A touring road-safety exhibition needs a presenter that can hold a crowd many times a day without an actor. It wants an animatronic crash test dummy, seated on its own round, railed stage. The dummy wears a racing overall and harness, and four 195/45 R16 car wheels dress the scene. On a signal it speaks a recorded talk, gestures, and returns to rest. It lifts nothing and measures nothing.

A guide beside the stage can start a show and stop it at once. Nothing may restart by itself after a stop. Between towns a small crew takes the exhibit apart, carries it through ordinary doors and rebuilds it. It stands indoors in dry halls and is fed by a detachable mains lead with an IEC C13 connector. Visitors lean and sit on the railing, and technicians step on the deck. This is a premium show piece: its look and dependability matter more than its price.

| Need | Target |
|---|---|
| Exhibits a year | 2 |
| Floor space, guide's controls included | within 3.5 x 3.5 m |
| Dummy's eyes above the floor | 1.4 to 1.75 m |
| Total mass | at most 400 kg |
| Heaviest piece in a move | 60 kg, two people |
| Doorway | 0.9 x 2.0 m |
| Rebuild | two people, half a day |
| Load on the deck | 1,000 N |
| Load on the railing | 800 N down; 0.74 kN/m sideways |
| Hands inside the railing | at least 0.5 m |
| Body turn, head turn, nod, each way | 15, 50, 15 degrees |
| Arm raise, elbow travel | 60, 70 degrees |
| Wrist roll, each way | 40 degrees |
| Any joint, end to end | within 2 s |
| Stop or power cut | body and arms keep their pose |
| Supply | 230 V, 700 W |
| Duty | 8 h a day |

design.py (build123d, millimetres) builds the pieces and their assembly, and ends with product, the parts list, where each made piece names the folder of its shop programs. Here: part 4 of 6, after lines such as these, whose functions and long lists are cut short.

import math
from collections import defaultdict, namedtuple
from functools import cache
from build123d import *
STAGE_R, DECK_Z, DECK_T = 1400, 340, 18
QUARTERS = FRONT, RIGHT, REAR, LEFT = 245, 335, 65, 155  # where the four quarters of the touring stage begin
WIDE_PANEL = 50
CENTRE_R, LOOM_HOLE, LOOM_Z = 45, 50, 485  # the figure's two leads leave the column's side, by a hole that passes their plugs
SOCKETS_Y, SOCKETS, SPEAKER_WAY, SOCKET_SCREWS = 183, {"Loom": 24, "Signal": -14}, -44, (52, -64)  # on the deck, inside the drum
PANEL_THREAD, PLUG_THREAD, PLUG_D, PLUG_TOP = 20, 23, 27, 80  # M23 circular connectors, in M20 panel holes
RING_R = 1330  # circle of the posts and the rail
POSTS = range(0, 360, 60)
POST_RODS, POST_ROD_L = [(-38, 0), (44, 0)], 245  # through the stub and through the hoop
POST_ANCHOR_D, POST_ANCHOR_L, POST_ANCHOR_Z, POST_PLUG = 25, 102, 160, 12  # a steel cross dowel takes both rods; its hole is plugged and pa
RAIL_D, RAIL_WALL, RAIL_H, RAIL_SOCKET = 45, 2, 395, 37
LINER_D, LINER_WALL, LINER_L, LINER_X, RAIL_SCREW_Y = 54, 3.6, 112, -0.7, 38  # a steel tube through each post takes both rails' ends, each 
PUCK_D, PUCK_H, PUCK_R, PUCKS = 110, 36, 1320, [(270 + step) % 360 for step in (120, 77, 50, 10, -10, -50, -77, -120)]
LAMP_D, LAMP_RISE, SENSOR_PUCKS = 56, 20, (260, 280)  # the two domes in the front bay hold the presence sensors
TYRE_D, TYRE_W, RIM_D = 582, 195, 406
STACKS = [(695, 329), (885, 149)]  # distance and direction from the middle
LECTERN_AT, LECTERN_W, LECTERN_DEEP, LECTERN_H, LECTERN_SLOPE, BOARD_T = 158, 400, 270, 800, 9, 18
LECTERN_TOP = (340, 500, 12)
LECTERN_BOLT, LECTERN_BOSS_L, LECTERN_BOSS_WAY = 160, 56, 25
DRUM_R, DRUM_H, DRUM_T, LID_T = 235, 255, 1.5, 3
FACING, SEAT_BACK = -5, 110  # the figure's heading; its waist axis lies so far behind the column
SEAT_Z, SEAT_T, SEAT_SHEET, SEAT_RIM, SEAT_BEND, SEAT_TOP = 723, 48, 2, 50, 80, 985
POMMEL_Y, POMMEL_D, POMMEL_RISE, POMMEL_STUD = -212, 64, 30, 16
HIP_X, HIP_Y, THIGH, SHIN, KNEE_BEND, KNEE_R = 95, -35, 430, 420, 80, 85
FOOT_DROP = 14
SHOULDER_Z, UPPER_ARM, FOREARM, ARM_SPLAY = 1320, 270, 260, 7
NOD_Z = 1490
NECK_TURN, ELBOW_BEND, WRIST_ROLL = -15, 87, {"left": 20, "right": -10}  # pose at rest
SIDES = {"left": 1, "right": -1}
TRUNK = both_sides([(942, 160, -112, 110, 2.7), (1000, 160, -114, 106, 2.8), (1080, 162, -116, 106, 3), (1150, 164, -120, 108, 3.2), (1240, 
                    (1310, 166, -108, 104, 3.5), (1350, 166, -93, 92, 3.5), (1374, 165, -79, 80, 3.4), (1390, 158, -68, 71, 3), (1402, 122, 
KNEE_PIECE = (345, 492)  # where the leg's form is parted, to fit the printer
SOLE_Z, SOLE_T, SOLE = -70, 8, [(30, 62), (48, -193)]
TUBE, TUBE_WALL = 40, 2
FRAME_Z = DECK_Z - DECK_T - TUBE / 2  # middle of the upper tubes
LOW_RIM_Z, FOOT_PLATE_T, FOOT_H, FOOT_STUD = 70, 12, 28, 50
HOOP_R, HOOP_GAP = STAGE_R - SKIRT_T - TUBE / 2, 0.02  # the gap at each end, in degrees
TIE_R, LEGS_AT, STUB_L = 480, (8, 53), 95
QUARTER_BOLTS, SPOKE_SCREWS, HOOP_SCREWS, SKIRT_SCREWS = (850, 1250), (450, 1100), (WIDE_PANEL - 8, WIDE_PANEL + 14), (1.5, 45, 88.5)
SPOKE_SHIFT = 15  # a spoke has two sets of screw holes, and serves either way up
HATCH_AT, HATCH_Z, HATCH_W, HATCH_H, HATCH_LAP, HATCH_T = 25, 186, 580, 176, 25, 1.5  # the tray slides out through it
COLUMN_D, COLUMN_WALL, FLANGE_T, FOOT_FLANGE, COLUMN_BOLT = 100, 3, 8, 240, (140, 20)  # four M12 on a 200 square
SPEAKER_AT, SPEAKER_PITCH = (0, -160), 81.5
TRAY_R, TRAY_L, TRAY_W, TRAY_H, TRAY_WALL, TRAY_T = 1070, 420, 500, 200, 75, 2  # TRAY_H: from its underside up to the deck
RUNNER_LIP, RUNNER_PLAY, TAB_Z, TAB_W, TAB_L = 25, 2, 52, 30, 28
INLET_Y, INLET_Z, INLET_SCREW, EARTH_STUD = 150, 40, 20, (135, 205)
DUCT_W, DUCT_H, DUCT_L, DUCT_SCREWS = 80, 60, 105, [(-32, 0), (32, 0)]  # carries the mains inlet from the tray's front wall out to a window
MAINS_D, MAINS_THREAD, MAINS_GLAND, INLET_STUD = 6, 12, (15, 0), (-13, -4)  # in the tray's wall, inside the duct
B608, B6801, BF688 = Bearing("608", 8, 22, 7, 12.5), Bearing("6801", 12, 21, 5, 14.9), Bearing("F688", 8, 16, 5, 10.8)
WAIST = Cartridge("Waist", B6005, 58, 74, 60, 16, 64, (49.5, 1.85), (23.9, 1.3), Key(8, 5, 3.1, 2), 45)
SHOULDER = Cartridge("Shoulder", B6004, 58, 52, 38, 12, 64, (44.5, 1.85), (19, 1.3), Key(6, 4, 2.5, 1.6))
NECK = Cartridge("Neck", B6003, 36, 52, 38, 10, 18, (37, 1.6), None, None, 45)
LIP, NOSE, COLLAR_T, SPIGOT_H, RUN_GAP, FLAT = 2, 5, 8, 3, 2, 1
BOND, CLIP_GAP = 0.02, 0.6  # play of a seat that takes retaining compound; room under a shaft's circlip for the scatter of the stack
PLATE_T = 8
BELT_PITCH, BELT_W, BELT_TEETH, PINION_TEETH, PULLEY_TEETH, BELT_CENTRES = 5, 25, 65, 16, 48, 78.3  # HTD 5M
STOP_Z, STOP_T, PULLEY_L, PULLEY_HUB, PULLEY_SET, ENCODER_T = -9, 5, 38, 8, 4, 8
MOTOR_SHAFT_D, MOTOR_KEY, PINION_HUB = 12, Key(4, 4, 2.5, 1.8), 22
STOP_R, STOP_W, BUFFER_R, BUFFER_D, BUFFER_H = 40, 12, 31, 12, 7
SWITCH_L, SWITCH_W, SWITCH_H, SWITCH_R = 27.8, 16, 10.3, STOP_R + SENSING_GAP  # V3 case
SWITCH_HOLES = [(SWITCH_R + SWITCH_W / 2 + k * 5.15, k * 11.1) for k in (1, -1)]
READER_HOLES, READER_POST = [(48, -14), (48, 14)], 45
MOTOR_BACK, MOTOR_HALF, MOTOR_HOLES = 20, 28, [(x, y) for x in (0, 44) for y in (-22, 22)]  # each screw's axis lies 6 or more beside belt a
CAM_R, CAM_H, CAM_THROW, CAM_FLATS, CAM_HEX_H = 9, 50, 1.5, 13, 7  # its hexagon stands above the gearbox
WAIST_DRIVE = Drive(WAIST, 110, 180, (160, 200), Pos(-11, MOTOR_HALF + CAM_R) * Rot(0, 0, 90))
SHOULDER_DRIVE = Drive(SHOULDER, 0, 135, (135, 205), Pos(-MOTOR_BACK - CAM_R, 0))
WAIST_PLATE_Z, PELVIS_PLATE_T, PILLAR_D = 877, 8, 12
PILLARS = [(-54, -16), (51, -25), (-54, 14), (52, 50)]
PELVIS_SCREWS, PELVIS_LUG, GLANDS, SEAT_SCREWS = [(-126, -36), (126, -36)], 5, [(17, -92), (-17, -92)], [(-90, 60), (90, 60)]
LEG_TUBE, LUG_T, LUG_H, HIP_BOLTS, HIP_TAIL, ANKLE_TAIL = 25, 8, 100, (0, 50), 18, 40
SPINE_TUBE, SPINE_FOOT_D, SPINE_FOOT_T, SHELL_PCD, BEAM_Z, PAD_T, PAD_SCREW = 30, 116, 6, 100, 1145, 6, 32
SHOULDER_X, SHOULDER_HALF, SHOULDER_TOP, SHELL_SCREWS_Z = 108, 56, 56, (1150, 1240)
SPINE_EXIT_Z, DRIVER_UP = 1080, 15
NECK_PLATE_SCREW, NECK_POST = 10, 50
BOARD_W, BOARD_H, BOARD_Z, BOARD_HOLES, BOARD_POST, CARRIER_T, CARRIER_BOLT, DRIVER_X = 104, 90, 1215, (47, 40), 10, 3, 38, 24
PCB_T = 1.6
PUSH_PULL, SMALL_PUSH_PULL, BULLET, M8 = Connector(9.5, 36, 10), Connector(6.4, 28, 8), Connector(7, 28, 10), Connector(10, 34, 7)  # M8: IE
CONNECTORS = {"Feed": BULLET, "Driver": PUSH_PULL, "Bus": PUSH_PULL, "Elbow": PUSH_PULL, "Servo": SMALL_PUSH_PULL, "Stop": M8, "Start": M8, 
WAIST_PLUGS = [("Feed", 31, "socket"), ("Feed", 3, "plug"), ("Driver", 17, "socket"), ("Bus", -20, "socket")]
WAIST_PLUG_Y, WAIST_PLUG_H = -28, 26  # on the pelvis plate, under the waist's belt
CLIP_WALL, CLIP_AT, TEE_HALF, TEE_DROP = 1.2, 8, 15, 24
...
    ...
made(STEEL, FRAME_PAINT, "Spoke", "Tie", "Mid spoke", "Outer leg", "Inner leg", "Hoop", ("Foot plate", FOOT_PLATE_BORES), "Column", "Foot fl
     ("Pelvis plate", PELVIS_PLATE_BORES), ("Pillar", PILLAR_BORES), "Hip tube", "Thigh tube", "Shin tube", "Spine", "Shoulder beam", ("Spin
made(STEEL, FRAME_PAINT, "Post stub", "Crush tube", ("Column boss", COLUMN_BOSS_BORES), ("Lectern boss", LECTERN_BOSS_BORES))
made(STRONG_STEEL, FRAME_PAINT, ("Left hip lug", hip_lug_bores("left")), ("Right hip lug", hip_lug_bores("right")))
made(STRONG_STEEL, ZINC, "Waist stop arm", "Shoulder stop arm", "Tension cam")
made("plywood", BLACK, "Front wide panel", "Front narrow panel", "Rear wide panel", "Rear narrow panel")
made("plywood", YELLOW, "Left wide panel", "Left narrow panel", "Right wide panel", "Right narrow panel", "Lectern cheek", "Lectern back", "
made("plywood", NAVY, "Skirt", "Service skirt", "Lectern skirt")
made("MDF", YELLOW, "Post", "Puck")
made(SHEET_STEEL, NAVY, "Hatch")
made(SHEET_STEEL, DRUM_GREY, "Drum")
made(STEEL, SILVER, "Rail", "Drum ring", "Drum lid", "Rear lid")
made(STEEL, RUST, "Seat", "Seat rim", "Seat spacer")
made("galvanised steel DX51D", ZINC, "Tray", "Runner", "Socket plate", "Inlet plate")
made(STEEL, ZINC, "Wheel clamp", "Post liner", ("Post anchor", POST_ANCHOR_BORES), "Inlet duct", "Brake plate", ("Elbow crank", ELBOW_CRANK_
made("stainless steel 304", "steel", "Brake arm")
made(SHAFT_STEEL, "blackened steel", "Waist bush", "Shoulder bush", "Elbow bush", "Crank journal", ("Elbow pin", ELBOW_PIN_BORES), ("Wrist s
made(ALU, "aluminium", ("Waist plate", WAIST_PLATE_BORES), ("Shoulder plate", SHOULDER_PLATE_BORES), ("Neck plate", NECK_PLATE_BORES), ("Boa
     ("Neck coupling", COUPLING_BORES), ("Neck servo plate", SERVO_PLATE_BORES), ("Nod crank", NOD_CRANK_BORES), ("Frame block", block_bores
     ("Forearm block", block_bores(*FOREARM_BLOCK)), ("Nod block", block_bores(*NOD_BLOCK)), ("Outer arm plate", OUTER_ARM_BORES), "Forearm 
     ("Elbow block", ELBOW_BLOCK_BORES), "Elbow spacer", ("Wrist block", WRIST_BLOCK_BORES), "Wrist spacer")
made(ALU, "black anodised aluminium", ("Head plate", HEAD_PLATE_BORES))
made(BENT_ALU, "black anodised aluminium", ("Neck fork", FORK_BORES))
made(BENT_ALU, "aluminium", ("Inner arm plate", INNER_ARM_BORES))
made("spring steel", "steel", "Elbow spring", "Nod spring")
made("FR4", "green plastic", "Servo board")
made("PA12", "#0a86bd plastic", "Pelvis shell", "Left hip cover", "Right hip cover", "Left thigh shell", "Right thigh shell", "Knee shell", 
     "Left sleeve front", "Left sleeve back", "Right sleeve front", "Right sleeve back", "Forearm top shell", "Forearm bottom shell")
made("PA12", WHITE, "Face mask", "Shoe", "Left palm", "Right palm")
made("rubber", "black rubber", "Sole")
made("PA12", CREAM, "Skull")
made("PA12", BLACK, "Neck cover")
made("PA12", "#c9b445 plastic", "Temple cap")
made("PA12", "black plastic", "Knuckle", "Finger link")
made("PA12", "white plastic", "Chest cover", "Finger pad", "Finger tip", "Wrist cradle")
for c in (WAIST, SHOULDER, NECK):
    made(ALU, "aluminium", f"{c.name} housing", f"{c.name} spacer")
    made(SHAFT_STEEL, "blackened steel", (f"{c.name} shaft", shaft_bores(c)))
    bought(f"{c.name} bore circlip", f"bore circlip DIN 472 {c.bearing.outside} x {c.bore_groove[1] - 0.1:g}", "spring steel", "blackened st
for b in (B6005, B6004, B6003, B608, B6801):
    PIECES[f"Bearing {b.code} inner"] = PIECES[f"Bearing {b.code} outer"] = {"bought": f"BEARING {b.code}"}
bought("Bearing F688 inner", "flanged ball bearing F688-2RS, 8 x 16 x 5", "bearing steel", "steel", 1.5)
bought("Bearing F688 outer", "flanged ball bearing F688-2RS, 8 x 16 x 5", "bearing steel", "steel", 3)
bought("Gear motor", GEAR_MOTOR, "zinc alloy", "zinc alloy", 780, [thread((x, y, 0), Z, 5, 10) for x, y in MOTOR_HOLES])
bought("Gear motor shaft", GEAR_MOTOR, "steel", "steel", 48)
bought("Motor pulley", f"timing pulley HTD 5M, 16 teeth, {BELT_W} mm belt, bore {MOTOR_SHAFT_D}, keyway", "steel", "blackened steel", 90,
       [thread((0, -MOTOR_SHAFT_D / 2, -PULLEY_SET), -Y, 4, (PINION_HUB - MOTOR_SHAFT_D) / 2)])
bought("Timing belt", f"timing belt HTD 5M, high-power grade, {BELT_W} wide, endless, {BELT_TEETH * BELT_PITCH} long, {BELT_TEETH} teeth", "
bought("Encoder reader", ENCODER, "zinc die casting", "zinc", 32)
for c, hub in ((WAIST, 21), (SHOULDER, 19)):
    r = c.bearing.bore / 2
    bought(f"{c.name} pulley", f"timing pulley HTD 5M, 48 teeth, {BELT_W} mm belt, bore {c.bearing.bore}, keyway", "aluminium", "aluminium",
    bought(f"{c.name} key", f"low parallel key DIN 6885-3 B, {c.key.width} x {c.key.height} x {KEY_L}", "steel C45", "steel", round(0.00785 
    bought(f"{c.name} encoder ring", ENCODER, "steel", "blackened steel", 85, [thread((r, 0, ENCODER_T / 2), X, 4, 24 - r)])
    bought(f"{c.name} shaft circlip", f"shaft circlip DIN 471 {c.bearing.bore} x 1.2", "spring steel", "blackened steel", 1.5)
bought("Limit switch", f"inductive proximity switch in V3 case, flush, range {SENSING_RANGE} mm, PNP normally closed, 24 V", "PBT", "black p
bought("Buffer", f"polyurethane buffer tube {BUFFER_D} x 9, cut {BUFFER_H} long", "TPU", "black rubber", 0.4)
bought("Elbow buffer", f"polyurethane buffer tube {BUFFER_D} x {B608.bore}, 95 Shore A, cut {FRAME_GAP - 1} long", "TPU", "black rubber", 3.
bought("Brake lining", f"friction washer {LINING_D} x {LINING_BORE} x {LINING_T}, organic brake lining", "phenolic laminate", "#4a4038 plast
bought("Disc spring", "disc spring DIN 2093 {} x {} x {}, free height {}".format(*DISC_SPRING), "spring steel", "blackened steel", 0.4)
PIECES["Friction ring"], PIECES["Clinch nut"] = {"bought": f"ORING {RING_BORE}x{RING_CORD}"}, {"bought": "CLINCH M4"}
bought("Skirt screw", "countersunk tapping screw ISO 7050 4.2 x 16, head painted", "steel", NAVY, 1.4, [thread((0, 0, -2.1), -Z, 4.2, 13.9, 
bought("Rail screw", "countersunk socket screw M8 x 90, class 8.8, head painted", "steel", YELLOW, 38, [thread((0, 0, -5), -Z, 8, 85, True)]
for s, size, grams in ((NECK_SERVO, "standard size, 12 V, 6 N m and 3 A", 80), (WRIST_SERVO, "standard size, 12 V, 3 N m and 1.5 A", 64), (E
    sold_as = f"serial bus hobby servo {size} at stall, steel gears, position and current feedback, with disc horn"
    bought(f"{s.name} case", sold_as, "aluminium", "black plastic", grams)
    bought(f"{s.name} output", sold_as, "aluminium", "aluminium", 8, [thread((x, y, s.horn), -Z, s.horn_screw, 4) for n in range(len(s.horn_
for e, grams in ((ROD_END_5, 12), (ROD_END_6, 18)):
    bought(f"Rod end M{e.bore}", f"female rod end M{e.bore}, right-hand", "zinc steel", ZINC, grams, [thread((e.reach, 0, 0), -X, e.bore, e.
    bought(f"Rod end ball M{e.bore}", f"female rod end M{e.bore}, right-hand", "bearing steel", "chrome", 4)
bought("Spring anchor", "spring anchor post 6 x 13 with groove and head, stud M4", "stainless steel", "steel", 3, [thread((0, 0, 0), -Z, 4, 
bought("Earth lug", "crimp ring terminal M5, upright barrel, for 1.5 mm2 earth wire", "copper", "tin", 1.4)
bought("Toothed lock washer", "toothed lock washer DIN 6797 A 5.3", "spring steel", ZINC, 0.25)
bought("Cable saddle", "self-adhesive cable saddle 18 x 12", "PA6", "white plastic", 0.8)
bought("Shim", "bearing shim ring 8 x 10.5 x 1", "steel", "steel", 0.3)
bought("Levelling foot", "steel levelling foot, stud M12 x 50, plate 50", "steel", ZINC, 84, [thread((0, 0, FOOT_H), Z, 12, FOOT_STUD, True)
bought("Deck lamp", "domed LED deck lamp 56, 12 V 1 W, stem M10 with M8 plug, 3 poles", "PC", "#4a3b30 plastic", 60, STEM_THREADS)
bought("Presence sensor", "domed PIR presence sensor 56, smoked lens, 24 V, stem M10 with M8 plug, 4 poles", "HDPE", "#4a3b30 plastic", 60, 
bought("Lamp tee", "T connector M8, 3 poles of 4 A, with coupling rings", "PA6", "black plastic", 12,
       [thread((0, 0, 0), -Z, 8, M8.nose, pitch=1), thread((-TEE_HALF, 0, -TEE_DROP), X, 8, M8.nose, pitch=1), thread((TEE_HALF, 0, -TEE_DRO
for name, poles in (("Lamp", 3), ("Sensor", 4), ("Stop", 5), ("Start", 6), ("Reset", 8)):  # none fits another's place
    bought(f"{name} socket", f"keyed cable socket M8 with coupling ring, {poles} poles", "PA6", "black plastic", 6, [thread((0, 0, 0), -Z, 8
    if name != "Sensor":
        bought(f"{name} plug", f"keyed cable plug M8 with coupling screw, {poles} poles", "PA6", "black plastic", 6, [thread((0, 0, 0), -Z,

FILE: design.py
for name, kind, grams in (("Feed", "shrouded bullet connector, 1 pole of 40 A", 3), ("Driver", "keyed push-pull connector, 2 poles of 10 A", 9), ("Bus", "keyed push-pull connector, screened, 5 poles of 6 A", 9),
                          ("Elbow", "keyed push-pull connector, 3 poles of 8 A", 9), ("Servo", "keyed push-pull connector, 3 poles of 3 A", 3.5)):
    for half in ("plug", "socket"):
        bought(f"{name} {half}", f"{kind}, cable plug and cable socket, {CONNECTORS[name].d} across", "brass", "nickel", grams)
bought("Pommel", f"mushroom knob {POMMEL_D}, stud M10 x {POMMEL_STUD}", "PA6", "#e8dcc8 plastic", 80, [thread((0, 0, 0), -Z, 10, POMMEL_STUD, True)])
bought("Eye", "acrylic half-round doll's eye 26", "acrylic", "#1b1512 plastic", 5)
bought("Tyre", "car wheel: tyre 195/45 R16 on alloy rim 4 x 100", "rubber", "black rubber", 6500)
bought("Wheel rim", "car wheel: tyre 195/45 R16 on alloy rim 4 x 100", "aluminium A356", "#d9d9de paint", 5500)
bought("Rim plug", f"domed end plug for tube {SEAT_RIM} x {TUBE_WALL}, painted", "PA6", RUST, 20)
bought("Post plug", f"cross-grain wood plug {POST_ANCHOR_D} x {POST_PLUG}, painted over", "beech", YELLOW, 4)
OVERALL = "kart racing overall, size 50, two-layer stretch cloth, altered by a costumier: parted at waist and shoulders, seat cut out, back and legs opened"
for name, grams in (("Jacket", 210), ("Collar", 15), ("Waistband", 4), ("Trouser seat", 90), ("Left sleeve", 85), ("Right sleeve", 85), ("Lower sleeve", 25), ("Left trouser leg", 190), ("Right trouser leg", 190)):
    bought(name, OVERALL, "fabric", SUIT, grams)
for name, grams in (("Jacket front", 70), ("Zip", 6), ("Left epaulette", 2), ("Right epaulette", 2)):
    bought(name, OVERALL, "fabric", "#ece7e4 fabric", grams)
for name, length, grams in (("Back zip", 480, 8), ("Seat zip", 210, 4), ("Left leg zip", 700, 11), ("Right leg zip", 700, 11)):
    bought(name, f"open-ended coil zip No. 5, cut from {length}", "fabric", SUIT, grams)
HARNESS = "four-point racing harness, 44 webbing"
for side in ("Left", "Right"):
    bought(f"{side} strap", HARNESS, "fabric", "#24448f fabric", 70)
    bought(f"{side} adjuster", HARNESS, "acetal", "#1d3577 plastic", 25)
    bought(f"{side} keeper", HARNESS, "acetal", "#1d3577 plastic", 8)
bought("Lap belt", HARNESS, "fabric", "#1b2a5c fabric", 80)
bought("Buckle", HARNESS, "steel", "chrome", 90)
bought("Buckle case", HARNESS, "PA6", "black plastic", 25)
for name, sold_as, finish, grams in (("Motor supply", "enclosed power supply 24 V 350 W, 14.6 A, 215 x 115 x 30", "aluminium", 760), ("Servo supply", "enclosed power supply 12 V 350 W, 29 A, 215 x 115 x 30", "aluminium", 760),
                                     ("Logic supply", "enclosed power supply 24 V 150 W, 6.5 A, 159 x 97 x 30", "aluminium", 480), ("Show controller", "show controller 24 V with memory card, audio and RS-485", "black plastic", 250),
                                     ("Amplifier", "class D audio amplifier module 24 V 50 W", "black plastic", 140), ("Motor driver", "DC position driver 24 V 10 A, SSI, limit inputs, RS-485", "#27476e plastic", 55)):
    unit = TRAY_UNITS[name][0]
    bought(name, sold_as, "aluminium", finish, grams, [thread((x, y, 0), Z, unit.screw, 5) for x, y in unit.holes])
bought("Din rail", f"DIN rail TH35 x 7.5, {DIN_L} long", "steel", ZINC, 130)
bought("Breaker", "residual current breaker 230 V, C 10 A, 30 mA, DIN rail clip", "PA6 V0", "light grey plastic", 190)
bought("Contactor", "contactor 2-pole 40 A DC with mirror contact, coil 24 V, DIN rail clip", "PA6 V0", "grey plastic", 330)
bought("Safety relay", "two-channel safety relay 24 V with monitored manual reset, DIN rail clip", "PA6 V0", "yellow plastic", 180)
bought("Fuse row", "six fuse terminals with blade fuses 25 A, 7.5 A, 5 A, 5 A, 2 A and 2 A, DIN rail clip", "PA6 V0", "black plastic", 90)
bought("Terminal row", "low-voltage terminal block row, plug-in, 2 poles of 32 A and 33 in three levels, DIN rail clip", "PA6 V0", "grey plastic", 170)
bought("Mains terminals", "mains terminal blocks L, N and PE, five ways each, with cover and partition plate, DIN rail clip", "PA6 V0", "#c8641e plastic", 70)
bought("Mains inlet", "mains inlet C14 with fuse and two-pole switch, 230 V 10 A", "PA6 V0", "black plastic", 30)
for name, head, poles, colour in (("Stop", "latching mushroom head 40", "2 NC", "red"), ("Start", "flush push button head", "1 NO", "green"),
                                  ("Reset", "key switch head, two positions, spring return,", "1 NO", "blue")):
    bought(f"{name} button", f"{head} for a 22 mm hole", "PA6", f"{colour} plastic", 15 if name == "Start" else 28, [thread((0, 0, 0), -Z, 22, 14, True, 1.5)])
    bought(f"{name} contacts", f"switch contact block {poles} with mounting clip, for 22 mm heads", "PA6", "grey plastic", 28 if name == "Stop" else 19)
bought("Button nut", "fixing ring M22 x 1.5", "PA6", "black plastic", 2, [thread((0, 0, 0), Z, 22, 6, pitch=1.5)])
for name, poles in (("Loom", "4 poles of 30 A and 4 of 10 A"), ("Signal", "screened, 17 poles of 7 A")):
    bought(f"{name} socket", f"keyed panel socket M23, {poles}", "zinc alloy", "nickel", 45, [thread((0, 0, 0), -Z, PANEL_THREAD, 14, True, 1.5), thread((0, 0, 20), -Z, PLUG_THREAD, 14, True, 1)])
    bought(f"{name} plug", f"keyed cable plug M23 with cable clamp, {poles}", "zinc alloy", "nickel", 110, [thread((0, 0, 10), Z, PLUG_THREAD, 10, pitch=1)])
bought("Cable gland", f"cable gland M20 x 1.5, long thread, for a cable of {LOOM_D}", "PA6", "grey plastic", 10, [thread((0, 0, 0), -Z, PANEL_THREAD, GLAND_THREAD, True, 1.5)])
bought("Socket nut", "panel nut M20 x 1.5", "brass", "nickel", 6, [thread((0, 0, 0), Z, PANEL_THREAD, 4, pitch=1.5)])
bought("Mains gland", f"cable gland M12 x 1.5 with strain relief, for a cable of {MAINS_D}", "PA6 V0", "grey plastic", 3.5, [thread((0, 0, 0), -Z, MAINS_THREAD, MAINS_GLAND_THREAD, True, 1.5)])
bought("Mains gland nut", "panel nut M12 x 1.5", "brass", "nickel", 2, [thread((0, 0, 0), Z, MAINS_THREAD, 3, pitch=1.5)])
bought("Loudspeaker", "4 inch loudspeaker, square frame, 4 ohm, 50 W", "steel", "black plastic", 320)


def catalogue(name):
    """Enters a part that its name describes, such as "Cap screw M4x12"."""
    kind, size = name.rsplit(" ", 1)
    if kind in STANDARDS:
        PIECES[name] = {"bought": f"{STANDARDS[kind]} {size}"}
        return
    if kind == "Plug clip":
        bought(name, "self-adhesive standoff clip for {} across, {} high".format(*size.split("x")), "PA6", "white plastic", 0.5, flexible=True)
        return
    d, length = (int(n) for n in size.lstrip("M").split("x"))
    if kind == "Standoff":
        bought(name, f"hexagon standoff {size}, male and female", "brass", "brass", round(0.022 * d * d * length, 1), [thread((0, 0, 0), -Z, d, 6, True), thread((0, 0, length), -Z, d, 7)])
    elif kind == "Cable bush":
        bought(name, f"slit push-in grommet bush for a {d} hole, {length} long", "PA6", "black plastic", round(0.005 * d * (length + 1), 1))
    else:
        bought(name, f"spacer sleeve {d + 0.2} x {d + 3} x {length}", "steel", ZINC, round(0.05 * d * length, 1))


# ================================================================ places, bodies and order of assembly
PLACES, BODIES = defaultdict(list), defaultdict(list, stage=[])
JOINS, JOINTS, LOOPS, COUPLES, DRIVES, SPRINGS, CABLES, GROUPS, TOOLS, SLINGS = ([] for _ in range(10))
FLIP = Rot(180, 0, 0)
FIGURE = Rot(0, 0, FACING) * Pos(0, SEAT_BACK, 0)
HEAD_AT = FIGURE * Pos(0, 0, NOD_Z) * Rot(0, 0, NECK_TURN)
WAIST_AT = FIGURE * Pos(0, 0, WAIST_PLATE_Z) * Rot(0, 0, 90)
NECK_AT = FIGURE * Pos(0, 0, NECK_Z)
NECK_FLAT = NECK_TURN - 90  # the flat and the coupling's window look where the face does: the head's lead swings evenly between the two front standoffs
BOARD_AT = FIGURE * Pos(0, -SPINE_TUBE / 2, BOARD_Z) * Rot(90, 0, 0)
TRAY = Rot(0, 0, REAR) * TRAY_AT
SADDLE_X, LOOP_W, LOOP_SLACK = -465, 260, 120  # behind the tray every lead has a loop of 1090; drawn right out, the tray takes 850
UNDER_FRAME = LEG_TOP - 15
DESK = LECTERN * Pos(0, 0, LECTERN_H) * Rot(0, LECTERN_SLOPE, 0)
DUCT_AT = TRAY * Location(Plane((TRAY_L / 2, INLET_Y, INLET_Z), x_dir=Y, z_dir=X))


def facing(origin, z_dir, x_dir=None):
    return Location(Plane(origin, x_dir=x_dir, z_dir=z_dir))


def point(at, *spot):
    return [round(v, 4) for v in (at * Pos(*spot or (0, 0, 0))).position]


def heading(at, way=Z):
    return [round(v, 6) for v in ((at * Pos(way)).position - at.position).normalized()]


def moves(at, *steps):
    """A way in of several straight moves, from the piece's place outward."""
    return [[round(v, 4) for v in (at * Pos(step)).position - at.position] for step in steps]


class Bench:
    """What is built up in one place, step by step. A piece comes in along its own z, unless another way is given."""

    def __init__(self, name, body="stage"):
        self.name, self.body, self.steps = name, body, []

    def put(self, name, at, way=Z, travel=80, body=None, along_with=False, **words):
        if name not in PIECES:
            catalogue(name)
        PLACES[name].append(at)
        copy = f"{name}-{len(PLACES[name])}"
        BODIES[body or self.body].append(copy)
        if along_with:
            self.steps[-1]["put"].append(copy)
        else:
            self.steps.append({"put": [copy], **(words or {"from": heading(at, way), "travel": travel})})
        return copy

    def each(self, name, at, spots, z=0, below=False, **words):
        """Copies at spots of the plane at, on its upper side or below it."""
        return [self.put(name, at * Pos(x, y, z) * Rot(180 * below, 0, 0), along_with=n > 0, **words) for n, (x, y) in enumerate(spots)]

    def bearing(self, b, at, inner_body, way=Z):
        return self.put(f"Bearing {b.code} outer", at, way), self.put(f"Bearing {b.code} inner", at, body=inner_body, along_with=True)

    def take(self, other, way=Z, travel=80, **words):
        GROUPS.append({"group": other.name, "steps": other.steps})
        self.steps.append({"put": ["@" + other.name], **(words or {"from": list(way), "travel": travel})})


def join(how, first, *others):
    JOINS.extend([first, other, how] for other in others)


def hinge(name, on, moves, at, way=Z, limits=None, rest=0, **words):
    span = {"range": [limit - rest for limit in limits]} if limits else {}
    JOINTS.append({"name": name, "type": "hinge", "on": on, "moves": moves, "at": point(at), "axis": heading(at, way), **span, **words})


def driven(joint, by, rated, peak, speed, **words):
    DRIVES.append({"joint": joint, "by": list(by), "rated": rated, "peak": peak, "speed": speed, **words})


def in_line(bench, name, at, height, base, body=None, held="plug"):
    """A connector whose lead runs along at's x, from the supply to the load; a clip on base holds one half."""
    c, axis = CONNECTORS[name], at * facing((0, 0, height), X)
    clip = bench.put(f"Plug clip {c.d}x{height}", at * Pos(CLIP_AT if held == "plug" else -CLIP_AT, 0), travel=20, body=body)
    join("glue", base, clip)
    join("clamp", clip, bench.put(f"{name} {held}", axis, body=body, path=moves(at, 20 * Z)))
    bench.put(f"{name} {'socket' if held == 'plug' else 'plug'}", axis, -Z, 20, body, along_with=c is not M8)


def stage_quarter(quarter, angle):
    """Welded, painted and decked on trestles; it travels as one."""
    at = Rot(0, 0, angle)
    frame, top, floor = Bench(f"{quarter.lower()} quarter"), at * Pos(0, 0, FRAME_Z), LOW_RIM_Z - TUBE / 2
    corner, upright = top * Pos(TUBE / 2, TUBE / 2), Rot(0, -90, 0)
    hoop = frame.put("Hoop", top)
    spokes = [frame.put("Spoke", corner), frame.put("Spoke", corner * Rot(0, 0, 90) * FLIP)]
    tie = frame.put("Tie", top * Rot(0, 0, 45) * Pos(TIE_R, -TIE_L / 2) * Rot(0, 0, 90))
    middle = frame.put("Mid spoke", top * Rot(0, 0, WIDE_PANEL) * Pos(MID_SPOKE_R, 0))
    stands = [*(at * Rot(0, 0, a) * Pos(HOOP_R, 0) for a in LEGS_AT), at * Rot(0, 0, 45) * Pos(TIE_R, 0)]
    legs = [frame.put("Outer leg", stand * Pos(-0.2, 0, floor + TUBE) * upright, -X) for stand in stands[:2]]
    inner = frame.put("Inner leg", stands[2] * Pos(0, 0, floor) * upright, -X)
    low = frame.put("Hoop", at * Pos(0, 0, LOW_RIM_Z), -Z)
    join("weld", hoop, *spokes, middle, *legs)
    join("weld", tie, *spokes, middle, inner)
    join("weld", *spokes)
    join("weld", low, *legs)
    for stand, under in zip(stands, (low, low, inner)):
        join("weld", under, frame.put("Foot plate", stand * Pos(0, 0, floor - FOOT_PLATE_T), -Z))
    join("weld", spokes[0], frame.put("Column boss", at * Pos(*COLUMN_BOLT, LEG_TOP)))  # plug welds, ground flush
    for spoke, side in zip(spokes, (top * Rot(-90, 0, 0), top * Rot(0, 0, 90) * Rot(90, 0, 0))):
        join("weld", spoke, *frame.each("Crush tube", side, [(r, 0) for r in QUARTER_BOLTS]))
    for post in [Rot(0, 0, a) for a in POSTS if (a - angle) % 360 < 90]:
        stub = frame.put("Post stub", post * Pos(STUB_R, 0, FRAME_Z))
        in_stub, in_hoop = frame.each("Crush tube", post * Pos(RING_R, 0), POST_RODS, LEG_TOP)
        join("weld", stub, hoop, in_stub)
        join("weld", hoop, in_hoop)
    if angle in LECTERN_BOSSES:
        for rim, z in ((hoop, FRAME_Z), (low, LOW_RIM_Z)):
            join("weld", rim, frame.put("Lectern boss", at * LECTERN_BOSSES[angle].location * facing((-LECTERN_BOSS_L, 0, z), X)))
    for stand in stands:
        frame.put("Thin nut M12", stand * Pos(0, 0, floor - FOOT_PLATE_T) * FLIP)
        frame.put("Levelling foot", stand, -Z)
    if angle == REAR:
        earth_stud(frame, at * Pos(SPOKE_SCREWS[1] - SPOKE_SHIFT, TUBE / 2, LEG_TOP) * FLIP, TUBE_WALL, (0,))
    panel, _ = (frame.put(f"{quarter} {size} panel", at * Pos(0, 0, DECK_Z - DECK_T)) for size in ("wide", "narrow"))
    frame.each("Tapping screw 4.8x16", at, DECK_SCREWS, DECK_Z - DECK_T - TUBE_WALL, True)
    if angle == REAR:
        join("glue", panel, *(frame.put("Cable saddle", TRAY * Pos(SADDLE_X, y + LOOP_W, TRAY_H) * FLIP) for y in (*GLAND_WAYS.values(), *BUSH_WAYS.values())))
        for k in (1, -1):
            frame.take(runner(k), -Z, 330)
        frame.each("Tapping screw 4.8x16", TRAY, RUNNER_SCREWS, TRAY_H - TRAY_T, True)
    return frame


def cased(bench, name, at, wall):
    unit = TRAY_UNITS[name][0]
    bench.put(name, at, travel=150)
    bench.each(f"Button screw M{unit.screw}x{TRAY_T + unit.screw_in}", at, unit.holes, -wall, True)


def earth_stud(bench, at, wall, turns):
    """A screw of its own with a toothed washer and a nut; the lugs lie under a second nut."""
    bench.put("Button screw M5x20", at * Pos(0, 0, -wall) * FLIP)
    washer, nut, z = ("Toothed lock washer", TOOTHED_T, 0), ("Nut M5", NUT_H[5], 0), 0
    for name, height, turn in (washer, nut, *(("Earth lug", LUG_SHEET, turn) for turn in turns), washer, nut):
        bench.put(name, at * Pos(0, 0, z) * Rot(0, 0, turn), travel=150)
        z += height


def mains_inlet(tray):
    """All mains wiring stays on the tray. Plug, switch and fuse are reached through the hatch's window, and the hatch comes off with no wire on it."""
    panel, face, screws = Bench("inlet panel"), DUCT_AT * Pos(0, 0, DUCT_L + LID_T), [(0, -INLET_SCREW), (0, INLET_SCREW)]
    tray.each("Mains gland", DUCT_AT, [MAINS_GLAND])
    tray.each("Mains gland nut", DUCT_AT, [MAINS_GLAND], -TRAY_T, True)
    earth_stud(tray, DUCT_AT * Pos(INLET_STUD), TRAY_T, (90,))
    tray.put("Inlet duct", DUCT_AT)
    panel.put("Inlet plate", face * Pos(0, 0, -LID_T))
    panel.put("Mains inlet", face)
    panel.each("Sunk screw M3x12", face, screws, 3)
    panel.each("Lock nut M3", face, screws, -LID_T, True)
    tray.take(panel, heading(face), 50)
    tray.each("Cap screw M6x120", face, DUCT_SCREWS, travel=130)
    tray.each("Lock nut M6", DUCT_AT, DUCT_SCREWS, -TRAY_T, True)


def control_tray():
    tray, rail_at = Bench("control tray"), TRAY * Pos(DIN_X, DIN_Y, TRAY_T)
    sheet, wall = tray.put("Tray", TRAY), TRAY * facing((-TRAY_L / 2, 0, WAY_Z), -X, Y)
    join("glue", sheet, *tray.each("Cable bush 18x2", wall, [(y, 0) for y in BUSH_WAYS.values()]))
    tray.each("Cable gland", wall, [(y, 0) for y in GLAND_WAYS.values()])
    tray.each("Socket nut", wall, [(y, 0) for y in GLAND_WAYS.values()], -TRAY_T, True)
    mains_inlet(tray)
    for name, (_, x, y) in TRAY_UNITS.items():
        cased(tray, name, TRAY * Pos(x, y, TRAY_T), TRAY_T)
    rail = tray.put("Din rail", rail_at, travel=150)
    for name, (width, _, *places) in DIN_DEVICES.items():
        for y in places:
            join("clamp", tray.put(name, rail_at * Pos(0, y, 0), path=moves(rail_at, ((DIN_L + width) / 2 + 2 - y) * Y, 150 * Z)), rail)
    tray.each("Button screw M4x8", rail_at, [(0, -DIN_SCREW), (0, DIN_SCREW)], 1, travel=150)
    tray.each("Nut M4", rail_at, [(0, -DIN_SCREW), (0, DIN_SCREW)], -TRAY_T, True)
    earth_stud(tray, TRAY * Pos(*EARTH_STUD, TRAY_T), TRAY_T, (-90, 180))
    return tray


def runner(k):
    bench = Bench(f"runner {(3 - k) // 2}")
    sheet = bench.put("Runner", TRAY * facing((0, k * RUNNER_Y, TAB_Z), k * Y, Z))
    join("press", sheet, bench.put("Clinch nut", TRAY * facing((TRAY_L / 2 - 2 * TRAY_T, k * (RUNNER_Y + TAB_SCREW), TAB_Z), -X)))
    return bench


def under_deck(site, at, spots, d, z=DECK_Z - DECK_T):
    site.each(f"Washer M{d}", at, spots, z, True, travel=40)
    site.each(f"Nut M{d}", at, spots, z - WASHERS[d][2], True, travel=40)


def outward(angle, z, radius=STAGE_R):
    return facing(radial(radius, angle, z), radial(1, angle, 0), radial(1, angle + 90, 0))


def build_platform(site):
    """The bolts lie within an arm's length of the rim; the column's flange ties the middle."""
    for quarter, angle in zip(("Front", "Right", "Rear", "Left"), QUARTERS):
        site.take(stage_quarter(quarter, angle), Z, 400)
    for angle in QUARTERS:
        seam, spots, seat = Rot(0, 0, angle) * facing((0, 0, FRAME_Z), Y, X), [(r, 0) for r in QUARTER_BOLTS], TUBE + WASHERS[10][2]
        for k in (1, -1):
            site.each("Washer M10", seam, spots, k * TUBE, k < 0, travel=30)
        site.each("Bolt M10x100", seam, spots, seat, travel=110)
        site.each("Lock nut M10", seam, spots, -seat, True, travel=30)


def build_pedestal(site):
    column, sockets = Bench("column"), Bench("socket plate")
    foot = column.put("Foot flange", Pos(0, 0, DECK_Z))
    tube = column.put("Column", Pos(0, 0, DECK_Z + FLANGE_T))
    join("weld", tube, foot, column.put("Seat flange", Rot(0, 0, FACING) * Pos(0, 0, SEAT_Z - SEAT_T - FLANGE_T)))
    join("glue", tube, column.put(f"Cable bush {LOOM_HOLE}x12", facing((0, COLUMN_D / 2, LOOM_Z), Y)))
    site.take(column, Z, 100)
    site.each("Bolt M12x45", Location(), COLUMN_BOLTS, DECK_Z + FLANGE_T)
    at = Pos(0, SOCKETS_Y, DECK_Z)
    join("glue", sockets.put("Socket plate", at), sockets.put("Cable bush 10x5", at * Pos(SPEAKER_WAY, 0, LID_T)))
    for name, x in SOCKETS.items():
        sockets.put(f"{name} socket", at * Pos(x, 0, LID_T))
        sockets.put("Socket nut", at * Pos(x, 0, 0) * FLIP)
    site.take(sockets)
    site.each("Tapping screw 4.8x16", at, [(x, 0) for x in SOCKET_SCREWS], LID_T)


def close_pedestal(site):
    """The figure comes off with its seat: the drum's halves, two plugs, and the four seat bolts from below."""
    for name, x in SOCKETS.items():
        site.put(f"{name} plug", Pos(x, SOCKETS_Y, DECK_Z + LID_T), travel=40)
    for name, top, turn in (("front", "Drum lid", 0), ("rear", "Rear lid", 180)):
        drum, at = Bench(f"{name} half of the drum"), Rot(0, 0, turn) * Pos(0, 0, DECK_Z)
        foot, lid = drum.put("Drum ring", at), at * Pos(0, 0, DRUM_H - LID_T)
        join("weld", drum.put("Drum", at * Pos(0, 0, LID_T)), foot, drum.put(top, lid))  # stitched
        if not turn:
            drum.put("Loudspeaker", lid * Pos(SPEAKER_AT), path=[[0, 0, -20], [0, 250, 0]])
            drum.each("Button screw M4x12", lid, SPEAKER_SCREWS, LID_T)
            drum.each("Nut M4", lid, SPEAKER_SCREWS, -3, True)
        site.take(drum, path=moves(at, -300 * Y) if turn else moves(at, -55 * Y, 20 * Z, 600 * X))  # the front half passes behind the heels
    site.each("Tapping screw 4.2x19", Location(), DRUM_SCREWS, DECK_Z + LID_T)


def seat():
    bench, floor = Bench("seat"), SEAT_Z - SEAT_SHEET
    rim = bench.put("Seat rim", FIGURE)
    pan = bench.put("Seat", FIGURE * Pos(0, 0, floor) * Rot(0, 0, 90), path=moves(FIGURE, -30 * Y, 350 * Z))
    join("weld", pan, rim, *bench.each("Seat spacer", FIGURE, SEAT_BOLTS, floor, True))  # stitched
    for end, corner in (RIM_CORNERS[:2], RIM_CORNERS[:-3:-1]):
        join("glue", rim, bench.put("Rim plug", FIGURE * facing(end, end - corner)))
    bench.put("Pommel", FIGURE * Pos(0, POMMEL_Y, SEAT_Z))
    bench.each("Nut M10", FIGURE, [(0, POMMEL_Y)], floor, True)
    return bench


def build_railing(site):
    """Post by post. A rail slides on through its post's liner until its other end is free, so any one post comes out."""
    places, slide = [Rot(0, 0, angle) * Pos(RING_R, 0, DECK_Z) for angle in POSTS], RAIL_SOCKET + 2

    def rail(angle, way):
        turn = {"at": [0, 0, 0], "axis": [0, 0, 1], "angle": way * math.degrees(slide / RING_R)}
        return site.put("Rail", Rot(0, 0, angle) * Pos(0, 0, DECK_Z + RAIL_H), turn=turn, path=[[0, 0, 200]])

    for n, at in enumerate(places):
        ends = [(rail(POSTS[n - 1], 1), -1)] if n else []
        if at is places[-1]:
            ends.append((rail(POSTS[n], -1), 1))
        post = Bench(f"post {n + 1}")
        board = post.put("Post", at)
        join("glue", board, post.put("Post liner", at * facing((LINER_X, -LINER_L / 2, RAIL_H), Y, X), travel=130), post.put("Post anchor", at * Pos(0, 0, POST_ANCHOR_Z), -X, 130))
        post.each(f"Rod M10x{POST_ROD_L}", at, POST_RODS, POST_ROD_IN, way=-Z, travel=190)  # the post's steel cores, locked in the anchor's threads
        join("glue", board, post.put("Post plug", at * facing((POST_ANCHOR_X, 0, POST_ANCHOR_Z), -X)))
        site.take(post, path=[[0, 0, 500]], **({"aside": {copy: moves(at, way * slide * Y)[0] for copy, way in ends}} if ends else {}))
    for at in places:
        for n, spot in enumerate(RAIL_SCREWS):
            site.put("Rail screw", at * facing(spot, -X), travel=100, along_with=n > 0)
    under_deck(site, Location(), [point(at, x, y, 0)[:2] for at in places for x, y in POST_RODS], 10, LEG_TOP)


def lectern():
    desk, across = Bench("lectern"), facing((0, 0, 0), X, Y)
    back = desk.put("Lectern back", LECTERN * across)
    cheeks = [LECTERN * Pos(0, k * LECTERN_W / 2 + BOARD_T / 2, 0) * Rot(90, 0, 0) for k in (-1, 1)]
    join("glue", back, desk.put("Lectern cheek", cheeks[0]))
    desk.put("Lectern apron", LECTERN * facing((LECTERN_DEEP - 20 + BOARD_T / 2, 0, APRON_Z), -X, -Y), -Z)
    desk.each("Tapping screw 4.2x38", cheeks[0], CHEEK_HOLES, BOARD_T)
    cheek = desk.put("Lectern cheek", cheeks[1], -Z)
    join("glue", cheek, back, *(desk.put("Cable saddle", cheeks[1] * Pos(LEADS_X, z, BOARD_T) * Rot(0, 0, 90)) for z in (350, 620)))
    for n, name in enumerate(CONTACTS_DEEP, -1):
        in_line(desk, name, cheeks[1] * Pos(LEADS_X + n * LECTERN_PLUG_PITCH, LECTERN_PLUG_Z, BOARD_T) * Rot(0, 0, 90), LEADS_OFF, cheek)
    desk.each("Tapping screw 4.2x38", cheeks[1], CHEEK_HOLES, 0, True)
    lid = Bench("lectern top")
    lid.put("Lectern top", DESK)
    for name, spot in zip(CONTACTS_DEEP, BUTTONS):
        barrel = lid.each(f"{name} button", DESK, [spot], LECTERN_TOP[2])
        lid.each("Button nut", DESK, [spot], LECTERN_TOP[2] - BUTTON_PANEL, True)
        join("clamp", *lid.each(f"{name} contacts", DESK, [spot], LECTERN_TOP[2], way=-Z), *barrel)
    desk.take(lid, heading(DESK), 80)
    desk.each("Wood screw 4x40", DESK, [b.at[:2] for b in TOP_BORES], LECTERN_TOP[2])
    return desk


def plug_pucks(site):
    """Reached from the rim before the skirts go on. For a move the lamps' cords come off at both ends, and the tray's leads are coiled in the rear quarter."""
    stems = {angle: Rot(0, 0, angle) * Pos(PUCK_R, 0, DECK_Z + PUCK_H - LAMP_SEAT - STEM_L) * Rot(0, 0, 90) for angle in PUCKS}
    for angle in SENSOR_PUCKS:
        site.put("Sensor socket", stems.pop(angle), -Z, 20)
    *chained, last = stems.values()
    for stem in chained:
        site.put("Lamp tee", stem, -Z, 20)
        site.put("Lamp socket", stem * facing((TEE_HALF, 0, -TEE_DROP), -X), -Z, 20)
        site.put("Lamp plug", stem * facing((-TEE_HALF, 0, -TEE_DROP), -X), travel=20)
    site.put("Lamp socket", last, -Z, 20)

def dress_stage(site):
    for radius, angle in STACKS:
        at = Pos(*radial(radius, angle, 0))
        for level in range(2):
            site.put("Wheel rim", at * Pos(0, 0, DECK_Z + level * TYRE_W), travel=300)
            site.put("Tyre", at * Pos(0, 0, DECK_Z + level * TYRE_W), along_with=True)
        hub = DECK_Z + TYRE_W + HUB_Z
        site.put("Wheel clamp", at * Pos(0, 0, hub))
        site.put("Rod M12x425", at * Pos(0, 0, hub + 19), travel=450)
        site.put("Nut M12", at * Pos(0, 0, hub + CLAMP_T))
        under_deck(site, at, [(0, 0)], 12)
    pucks = [radial(PUCK_R, a) for a in PUCKS]
    site.each("Puck", Location(), pucks, DECK_Z)
    site.each("Deck lamp", Location(), [radial(PUCK_R, a) for a in PUCKS if a not in SENSOR_PUCKS], DECK_Z + PUCK_H - LAMP_SEAT)
    site.each("Presence sensor", Location(), [radial(PUCK_R, a) for a in SENSOR_PUCKS], DECK_Z + PUCK_H - LAMP_SEAT)
    site.each("Nut M10", Location(), pucks, DECK_Z - DECK_T, True, travel=40)
    plug_pucks(site)
    build_railing(site)
    for angle in QUARTERS:
        name, way = {REAR: ("Service skirt", 88), LEFT: ("Lectern skirt", LECTERN_AT - LEFT)}.get(angle, ("Skirt", 45))
        site.put(name, Rot(0, 0, angle), Vector(radial(1, way, 0)))
        for a, z in SKIRT_HOLES:
            site.put("Skirt screw", outward(angle + a, z))
    site.take(control_tray(), heading(TRAY, X), 580)
    site.each("Cap screw M4x10", TRAY * facing((TRAY_L / 2, 0, TAB_Z), X, Y), [(k * (RUNNER_Y + TAB_SCREW), 0) for k in (1, -1)], travel=150)
    site.put("Hatch", Rot(0, 0, REAR), Vector(radial(1, HATCH_AT, 0)), 100)
    for a, z in HATCH_HOLES:
        site.put("Tapping screw 4.2x16", outward(REAR + a, z, STAGE_R + HATCH_T))
    site.take(lectern(), heading(LECTERN, X), 100)
    back = LECTERN * facing((BOARD_T, 0, 0), X, Y)  # 300 N on the top pulls no bolt with more than 500 N
    site.each("Washer M8", back, BACK_BOLTS)
    site.each("Bolt M8x40", back, BACK_BOLTS, WASHERS[8][2])


def cartridge(bench, c, at, turn, moving):
    """Screws a housing to its plate, and fills it; turn is the direction of the shaft's key or flat. The outer rings are a push fit in H7, shut in by lip and circlip."""
    b, top = c.bearing, c.height - NOSE
    housing = bench.put(f"{c.name} housing", at)
    bench.each("Cap screw M5x16", at, housing_screws(c), COLLAR_T)
    lower = bench.bearing(b, at * Pos(0, 0, LIP), moving)
    bench.put(f"{c.name} spacer", at * Pos(0, 0, LIP + b.width))
    upper = bench.bearing(b, at * Pos(0, 0, top - b.width), moving)
    join("snap", bench.put(f"{c.name} bore circlip", at * Pos(0, 0, top)), housing)
    axle = bench.put(f"{c.name} shaft", at * Rot(0, 0, turn), travel=130, body=moving)
    join("glue", axle, lower[1], upper[1])  # retaining compound, of the grade that can be pressed apart again
    for z, below in ((shaft_face(c) + SPIGOT_H, False), (-c.tail, True)):
        join("glue", axle, *bench.each(f"Cable bush {c.hollow}x5", at, [(0, 0)], z, below, body=moving))


def belt_drive(name, drive, at, hand, fixed, moving):
    """hand -1 builds the mirror image, on the same plate turned over."""
    c, bench, pinion_body = drive.cartridge, Bench(f"{name} drive", fixed), f"{name} pinion"
    bench.put(f"{c.name} plate", at * Pos(0, 0, -PLATE_T) if hand > 0 else at * FLIP)
    cartridge(bench, c, at, hand * drive.rest, moving)
    axle, motor_at = at * Rot(0, 0, hand * drive.rest), at * Pos(BELT_CENTRES, 0, 0) * Rot(0, 0, hand * drive.motor_turn)
    motor = bench.put("Gear motor", motor_at), bench.put("Gear motor shaft", motor_at, body=pinion_body, along_with=True)
    bench.put(f"{c.name} bush", axle * Pos(0, 0, STOP_Z), -Z, body=moving)
    radius, stops = c.bearing.bore / 2, [(x, hand * y) for x, y in buffer_spots(drive)]
    bench.put(f"{c.name} key", axle * facing((radius - c.key.in_shaft, 0, KEY_Z), X, Z), body=moving)
    bench.each(f"Sleeve 6x{BUFFER_H}", at, stops, -PLATE_T, True)
    bench.each("Buffer", at, stops, -PLATE_T, True)
    bench.each("Button screw M6x14", at, stops, -PLATE_T - BUFFER_H, True)
    hub = STOP_Z - STOP_T
    bench.put(f"{c.name} stop arm", axle * Pos(0, 0, hub), -Z, body=moving)
    belts = Bench(f"{name} belt set", moving)
    pulley = belts.put(f"{c.name} pulley", axle * Pos(0, 0, hub))
    belt = belts.put("Timing belt", at * Pos(0, 0, hub - (PULLEY_L + PULLEY_HUB) / 2), body=fixed, in_place="wound")  # an endless belt, laid over its pulleys
    pinion = belts.put("Motor pulley", motor_at * Pos(0, 0, hub), body=pinion_body, path=moves(at, -8 * X, 40 * Z))
    bench.take(belts, heading(at, -Z), 70)
    cam = motor_at * drive.cam * Rot(0, 0, 90 - 90 * hand)
    bench.put("Tension cam", cam)
    bench.put("Bolt M5x60", cam * Pos(0, CAM_THROW, CAM_H))
    bench.each("Cap screw M5x16", motor_at, MOTOR_HOLES, -PLATE_T, True)  # tightened with the belt taut
    ring_z = hub - PULLEY_L - ENCODER_T  # pulley and ring are pushed home before their screws are set, which takes up the end play
    bench.put("Set screw M4x6", axle * facing((radius - c.key.in_shaft + c.key.height + 6, 0, hub - PULLEY_SET), X), body=moving, travel=24)
    bench.put("Set screw M4x5", motor_at * facing((0, -MOTOR_SHAFT_D / 2 - 5, hub - PULLEY_SET), -Y), body=pinion_body, travel=15)
    bench.put(f"{c.name} encoder ring", axle * Pos(0, 0, ring_z), -Z, body=moving)
    bench.put("Set screw M4x10", axle * facing((radius - BOND / 2 + 10, 0, ring_z + ENCODER_T / 2), X), body=moving)
    clip = bench.put(f"{c.name} shaft circlip", axle * Pos(0, 0, ring_z - CLIP_GAP) * FLIP, body=moving)
    join("snap", clip, f"{c.name} shaft-{len(PLACES[c.name + ' shaft'])}")
    for angle in switch_angles(drive):
        switch = at * Rot(0, 0, hand * angle) * Pos(0, 0, -PLATE_T) * FLIP
        bench.put("Limit switch", switch, X)
        bench.each("Cap screw M3x25", switch, SWITCH_HOLES, SWITCH_H)
        bench.each("Washer M3", switch, SWITCH_HOLES, -PLATE_T, True)
        bench.each("Lock nut M3", switch, SWITCH_HOLES, -PLATE_T - WASHERS[3][2], True)  # tightened where the switch trips
    reader = at * Rot(0, 0, -90 * hand) * Pos(0, 0, -PLATE_T) * FLIP
    bench.each(f"Standoff M3x{READER_POST}", reader, READER_HOLES)
    bench.put("Encoder reader", reader * Pos(0, 0, READER_POST))
    bench.each("Cap screw M3x16", reader, READER_HOLES, READER_POST + 10)
    hinge(pinion_body, fixed, pinion_body, motor_at, hand * Z)
    COUPLES.append({"follows": pinion_body, "drive": name, "between": [pinion, pulley], "belt": belt})
    return bench, motor


def pushrod(name, e, start, length, bodies):
    """Two rod ends on a threaded rod, from start along its x."""
    rod, far, stud = Bench(name, name), start * Pos(length, 0, 0) * Rot(0, 0, 180), length - 2 * e.reach + 20
    rod.put(f"Rod M{e.bore}x{stud}", start * facing(((length + stud) / 2, 0, 0), X))
    for at, body in zip((start, far), bodies):
        rod.put(f"Nut M{e.bore}", at * facing((e.reach, 0, 0), X, Y), -Z)
        rod.put(f"Rod end M{e.bore}", at, -X)
        rod.put(f"Rod end ball M{e.bore}", at, body=body, along_with=True)
    return rod


def build_leg(site, side):
    k, at, bench = SIDES[side], FIGURE * leg(side), Bench(f"{side} leg")
    shin = Vector(0, -cos(KNEE_BEND), -sin(KNEE_BEND))
    thigh_tube = bench.put("Thigh tube", at * facing((0, HIP_TAIL, 0), X, -Y))
    shin_tube = bench.put("Shin tube", at * facing((0, -THIGH, 0), X, shin), X)
    bolts, spots = at * facing((0, 0, 0), k * X, -Y), [(s, 0) for s in HIP_BOLTS]
    join("weld", thigh_tube, shin_tube, *bench.each("Hip tube", bolts, spots, -LEG_TUBE / 2))
    upper = bench.put(f"{side.title()} thigh shell", at, Y, 400)
    knee = bench.put("Knee shell", at, -Y - shin, 200)
    lower = bench.put("Shin shell", at * leg_station(KNEE_PIECE[1]).location, travel=420)
    join("glue", knee, upper, lower)
    join("glue", thigh_tube, upper)
    ankle = at * Pos(-THIGH * Y + shin * SHIN) * Rot(KNEE_BEND - 90 + FOOT_DROP, 0, 0)
    shoe = bench.put("Shoe", ankle, Vector(0, -sin(FOOT_DROP), -cos(FOOT_DROP)))
    join("glue", shin_tube, lower, shoe)
    join("glue", shoe, bench.put("Sole", ankle * Pos(0, 0, SOLE_Z - SOLE_T), -Z))
    site.take(bench, heading(at, -Y), 250)
    site.each("Cap screw M8x35", bolts, spots, LEG_TUBE / 2, travel=130)


def build_pelvis(site):
    frame, top = Bench("pelvis frame"), SEAT_Z + PELVIS_PLATE_T
    base = frame.put("Pelvis plate", FIGURE * Pos(0, 0, SEAT_Z))
    for side, k in SIDES.items():
        join("weld", base, frame.put(f"{side.title()} hip lug", FIGURE * hip(side) * facing((-k * (LEG_TUBE + LUG_T) / 2 + LUG_T / 2, 0, 0), -X, -Y), Y))
    join("weld", base, *frame.each("Pillar", FIGURE, PILLARS, top))
    frame.each("Cable gland", FIGURE, GLANDS, SEAT_Z, True)
    frame.each("Socket nut", FIGURE, GLANDS, top)
    for name, x, half in WAIST_PLUGS:  # reached from behind with the hip covers off; unplugged, the trunk's leads let the waist's belt pass
        in_line(frame, name, FIGURE * Pos(x, WAIST_PLUG_Y, top) * Rot(0, 0, 90 if half == "socket" else -90), WAIST_PLUG_H, base, held=half)
    frame.take(seat(), -Z, 330)
    frame.each("Button screw M6x10", FIGURE, SEAT_SCREWS, SEAT_Z - SEAT_SHEET, True)
    site.take(frame, Z, 300)
    for x, y in SEAT_BOLTS:
        site.each("Cap screw M8x65", FIGURE, [(x, y)], SEAT_Z - SEAT_T - FLANGE_T, True, path=moves(FIGURE, -70 * Z, 5 * x * X))
    drive, motor = belt_drive("waist", WAIST_DRIVE, WAIST_AT, 1, "stage", "trunk")
    site.take(drive, Z, 250)
    site.each("Cap screw M6x20", FIGURE, PILLARS, WAIST_PLATE_Z)
    site.put("Pelvis shell", FIGURE, travel=300)
    site.each("Cap screw M4x10", FIGURE, PELVIS_SCREWS, top + PELVIS_LUG, travel=230)
    for side in SIDES:
        build_leg(site, side)
    hinge("waist", "stage", "trunk", WAIST_AT, limits=RANGES["waist"])
    driven("waist", motor, 15, 30, 30)


def shoulder_at(k):
    return FIGURE * facing((k * SHOULDER_X, 0, SHOULDER_Z), k * X, -Z)


def neck_drive():
    bench, axle = Bench("neck drive", "trunk"), NECK_AT * Rot(0, 0, NECK_FLAT)
    bench.put("Neck plate", NECK_AT * Pos(0, 0, -PLATE_T))
    cartridge(bench, NECK, NECK_AT, NECK_FLAT, "neck")
    bench.each(f"Standoff M4x{NECK_POST}", NECK_AT, NECK_POSTS, -PLATE_T, True)
    unit, ears = Bench("neck servo unit", "trunk"), NECK_AT * Pos(0, 0, -PLATE_T - NECK_POST)
    unit.put("Neck servo plate", ears * Pos(0, 0, -SIDE_T))
    case = ears * Rot(0, 0, NECK_SERVO_TURN)
    by = unit.put("Neck servo case", case), unit.put("Neck servo output", ears * Rot(0, 0, NECK_FLAT), body="neck", along_with=True)
    unit.each("Button screw M3x6", case, ear_holes(NECK_SERVO), NECK_SERVO.ear_t, travel=7)
    join("glue", unit.put("Neck coupling", axle, body="neck"), unit.put("Cable bush 11x5", axle * facing((COUPLING_D / 2, 0, COUPLING_WINDOW), X), body="neck"))
    unit.each("Cap screw M2.5x8", axle, horn_holes(NECK_SERVO, 0), COUPLING_Z + COUPLING_FLOOR, body="neck")
    bench.take(unit, -Z, 80)
    bench.each("Button screw M4x8", ears, NECK_POSTS, -SIDE_T, True)
    bench.put("Set screw M4x6", axle * facing((NECK.bearing.bore / 2 - FLAT + 6, 0, COUPLING_SET), X), body="neck", travel=8)
    hinge("neck turn", "trunk", "neck", NECK_AT, limits=RANGES["neck turn"], rest=NECK_TURN)
    driven("neck turn", by, 2, 6, 90)
    return bench


def build_trunk(site):
    trunk = Bench("trunk frame", "trunk")
    foot = trunk.put("Spine foot", FIGURE * Pos(0, 0, SPINE_Z))
    spine = trunk.put("Spine", FIGURE * facing((0, 0, SPINE_Z + SPINE_FOOT_T), Y, Z), X)
    beam = trunk.put("Shoulder beam", FIGURE * Pos(-BEAM_HALF, 0, BEAM_Z))
    join("weld", spine, foot, beam)
    join("weld", beam, *(trunk.put("Beam pad", FIGURE * facing((k * BEAM_HALF, 0, BEAM_Z), k * X, Z)) for k in (1, -1)))
    join("glue", spine, *(trunk.put("Cable bush 18x2", FIGURE * facing((0, k * SPINE_TUBE / 2, SPINE_EXIT_Z), k * Y)) for k in (1, -1)))
    panel = Bench("board panel", "trunk")
    panel.put("Board carrier", BOARD_AT)
    for k in (1, -1):
        cased(panel, "Motor driver", BOARD_AT * facing((k * DRIVER_X, DRIVER_UP, 0), -Z, Y), CARRIER_T)
    panel.each(f"Standoff M3x{BOARD_POST}", BOARD_AT, BOARD_SCREWS, CARRIER_T)
    panel.put("Servo board", BOARD_AT * Pos(0, 0, CARRIER_T + BOARD_POST))
    panel.each("Button screw M3x6", BOARD_AT, BOARD_SCREWS, CARRIER_T + BOARD_POST + PCB_T)
    for side, k in SIDES.items():
        at, name = shoulder_at(k), f"{side} shoulder"
        drive, motor = belt_drive(name, SHOULDER_DRIVE, at, -k, "trunk", f"{side} upper arm")
        trunk.take(drive, heading(at), 100)
        trunk.each("Cap screw M6x16", at, [(SHOULDER_Z - BEAM_Z, n * PAD_SCREW) for n in (1, -1)])
        hinge(name, "trunk", f"{side} upper arm", at * Pos(0, 0, shaft_face(SHOULDER)), -k * Z, RANGES["shoulder"])
        driven(name, motor, 15, 30, 45)
    trunk.put("Waist shell", FIGURE, -Z, 360)
    trunk.each("Button screw M4x8", FIGURE, bolt_circle(SHELL_PCD), TRUNK[0][0], True)
    site.take(trunk, Z, 100)
    site.each("Cap screw M5x12", FIGURE, bolt_circle(WAIST.pcd), SPINE_Z + SPINE_FOOT_T, body="trunk", travel=450)  # straight down past the beam, with a long driver
    spots = [(k * CARRIER_BOLT, BEAM_Z - BOARD_Z) for k in (1, -1)]
    site.each(f"Sleeve 5x{SPINE_TUBE - TUBE_WALL}", BOARD_AT, spots, TUBE_WALL - SPINE_TUBE, body="trunk")
    site.take(panel, heading(BOARD_AT), 120)
    site.each("Cap screw M5x40", BOARD_AT, spots, CARRIER_T, body="trunk")
    site.each("Lock nut M5", BOARD_AT, spots, -SPINE_TUBE, True, body="trunk")
    site.take(neck_drive(), Z, 120)
    site.each("Cap screw M4x16", NECK_AT, NECK_PLATE_SCREWS, body="trunk")


def build_finger(side, finger, joint):
    on, curls = f"{side} hand", FINGERS[finger]
    bench = Bench(f"{side} {finger}", on)
    root = bench.put("Knuckle", joint)
    for n, curl in enumerate(curls, 1):
        name, curl = f"{side} {finger} {n}", round(curl * CURL[side])
        joint *= Rot(0, 0, curl)
        friction = bench.put("Friction ring", joint * Pos(0, 0, TONGUE_W / 2 + FORK_PLAY - RING_ROOM / 2), travel=20, body=on)
        link = bench.put("Finger tip" if n == len(curls) else "Finger link", joint, X, 30, name)
        bench.put("Button screw M3x16", joint * Pos(0, 0, FINGER_SEAT), travel=25, body=name)
        bench.put("Lock nut M3", joint * Pos(0, 0, -FINGER_NUT_SEAT) * FLIP, travel=15, body=name)  # run down just snug: the fork gives the ring its squeeze
        if n < len(curls):
            join("glue", bench.put("Finger pad", joint, X, 35, name), link)
        hinge(name, on, name, joint, limits=RANGES["finger"], rest=curl, holds_by=[friction, link])
        joint, on = joint * Pos(LINK_L, 0, 0), name
    return bench, root


def build_hand(side, at):
    hand = Bench(f"{side} hand", f"{side} hand")
    palm = hand.put(f"{side.title()} palm", at)
    for finger in FINGERS:
        socket = at * knuckle(finger, SIDES[side])
        bench, root = build_finger(side, finger, socket)
        hand.take(bench, heading(socket, X), 130)
        join("glue", root, palm)
    TOOLS.append({"on": palm, "at": point(at, 0, 0, KNUCKLE_Z), "payload_kg": 0})
    return hand


def forearm_at(k):
    return shoulder_at(k) * Pos(0, 0, shaft_face(SHOULDER)) * ELBOW_AT * Rot(0, 0, -k * ELBOW_BEND)


def build_forearm(side):
    """Both forearms are the same: at has +y to the underside."""
    k, body, hand_body, half = SIDES[side], f"{side} forearm", f"{side} hand", FOREARM_GAP / 2
    at, arm = forearm_at(k) * Rot(90 - 90 * k, 0, 0), Bench(body, body)
    roll = Rot(0, 0, -k * WRIST_ROLL[side])
    elbow = Bench(f"{side} elbow bearing", body)
    elbow.put("Elbow block", at * Pos(0, 0, -half))
    rings = [elbow.bearing(B608, at * Pos(0, 0, -half), f"{side} upper arm", -Z)]
    elbow.put("Elbow spacer", at * Pos(0, 0, B608.width - half))
    rings.append(elbow.bearing(B608, at * Pos(0, 0, half - B608.width), f"{side} upper arm"))
    wrist, ears = Bench(f"{side} wrist unit", body), at * facing((CRADLE_X, 0, 0), X, -Y)
    axle = at * facing((WRIST_HORN_X, 0, 0), X, -k * Z) * roll
    wrist.put("Wrist cradle", ears)
    by = wrist.put("Wrist servo case", ears), wrist.put("Wrist servo output", axle * Pos(0, 0, -WRIST_SERVO.horn), body=hand_body, along_with=True)
    wrist.each("Tapping screw 2.9x9.5", ears, ear_holes(WRIST_SERVO), WRIST_SERVO.ear_t, travel=10)
    spindle = wrist.put("Wrist shaft", axle, body=hand_body)
    wrist.each("Cap screw M2.5x6", axle, horn_holes(WRIST_SERVO), 3, body=hand_body)
    holder, nose = Bench(f"{side} wrist bearing", body), at * facing((WRIST_BLOCK_X + WRIST_BLOCK_L, 0, 0), -X, Z)
    seat = holder.put("Wrist block", nose)
    pairs = [holder.bearing(B6801, nose * Pos(0, 0, LIP), hand_body)]
    holder.put("Wrist spacer", nose * Pos(0, 0, LIP + B6801.width))
    pairs.append(holder.bearing(B6801, nose * Pos(0, 0, WRIST_BLOCK_L - B6801.width), hand_body))
    join("glue", seat, *(pair[0] for pair in pairs))  # retaining compound, here and on the pins
    join("glue", spindle, *(pair[1] for pair in pairs))
    wrist.take(holder, heading(at, X), 80)
    wrist.each(f"Sleeve 12x{PALM_X + LIP - WRIST_BLOCK_X - WRIST_BLOCK_L}", nose, [(0, 0)], LIP, True, body=hand_body)  # a push on the hand ends in the bearings, not in the servo
    for below in (True, False):
        cheek = arm.put("Forearm plate", at * Pos(0, 0, -half - SIDE_T if below else half))
        if below:
            arm.take(elbow, heading(at), 60)
            arm.take(wrist, heading(at), 60)
            arm.each("Forearm block", at, [(x, 0) for x in FOREARM_BLOCKS])
        face = (half + SIDE_T) * (-1 if below else 1)
        outside = below == (k < 0)  # on the inner side the brake arm's screws hold the elbow block
        arm.each("Button screw M4x8", at, [(x, 0) for x in ELBOW_SCREWS if outside] + WRIST_SCREWS, face, below)
        arm.each("Button screw M5x10", at, [(x, 0) for x in FOREARM_BLOCKS], face, below)
        arm.each("Tapping screw 2.9x9.5", at, CRADLE_SCREWS, face, below)
        if outside:
            join("glue", cheek, *arm.each("Cable saddle", at, [(62, 0)], face, below))
    pin = arm.put("Elbow pin", at * Pos(0, 0, -FRAME_GAP / 2), body=f"{side} upper arm")
    join("glue", pin, *(pair[1] for pair in rings))
    for below in (True, False):
        arm.each("Elbow bush", at, [(0, 0)], -half if below else half, below, body=f"{side} upper arm")
    hinge(f"{side} wrist", body, hand_body, at * Pos(FOREARM, 0, 0), -k * X, RANGES["wrist"], WRIST_ROLL[side])
    driven(f"{side} wrist", by, 1, 3, 90)
    return arm, at * facing((0, 0, 0), X, -Z), roll


def spring(bench, name, ends, bodies, start):
    """An extension spring, hooked between two anchors."""
    along = (Vector(ends[1]) - Vector(ends[0])).normalized()
    copy = bench.put(name, facing(Vector(ends[0]) + along * ANCHOR_D / 2, along), path=[[60 * v for v in start]])
    length = ELBOW_SPRING_L if name == "Elbow spring" else NOD_SPRING_L
    SPRINGS.append({"copy": copy, "from": [bodies[0], point(PLACES[name][-1])], "to": [bodies[1], point(PLACES[name][-1], 0, 0, length)]})
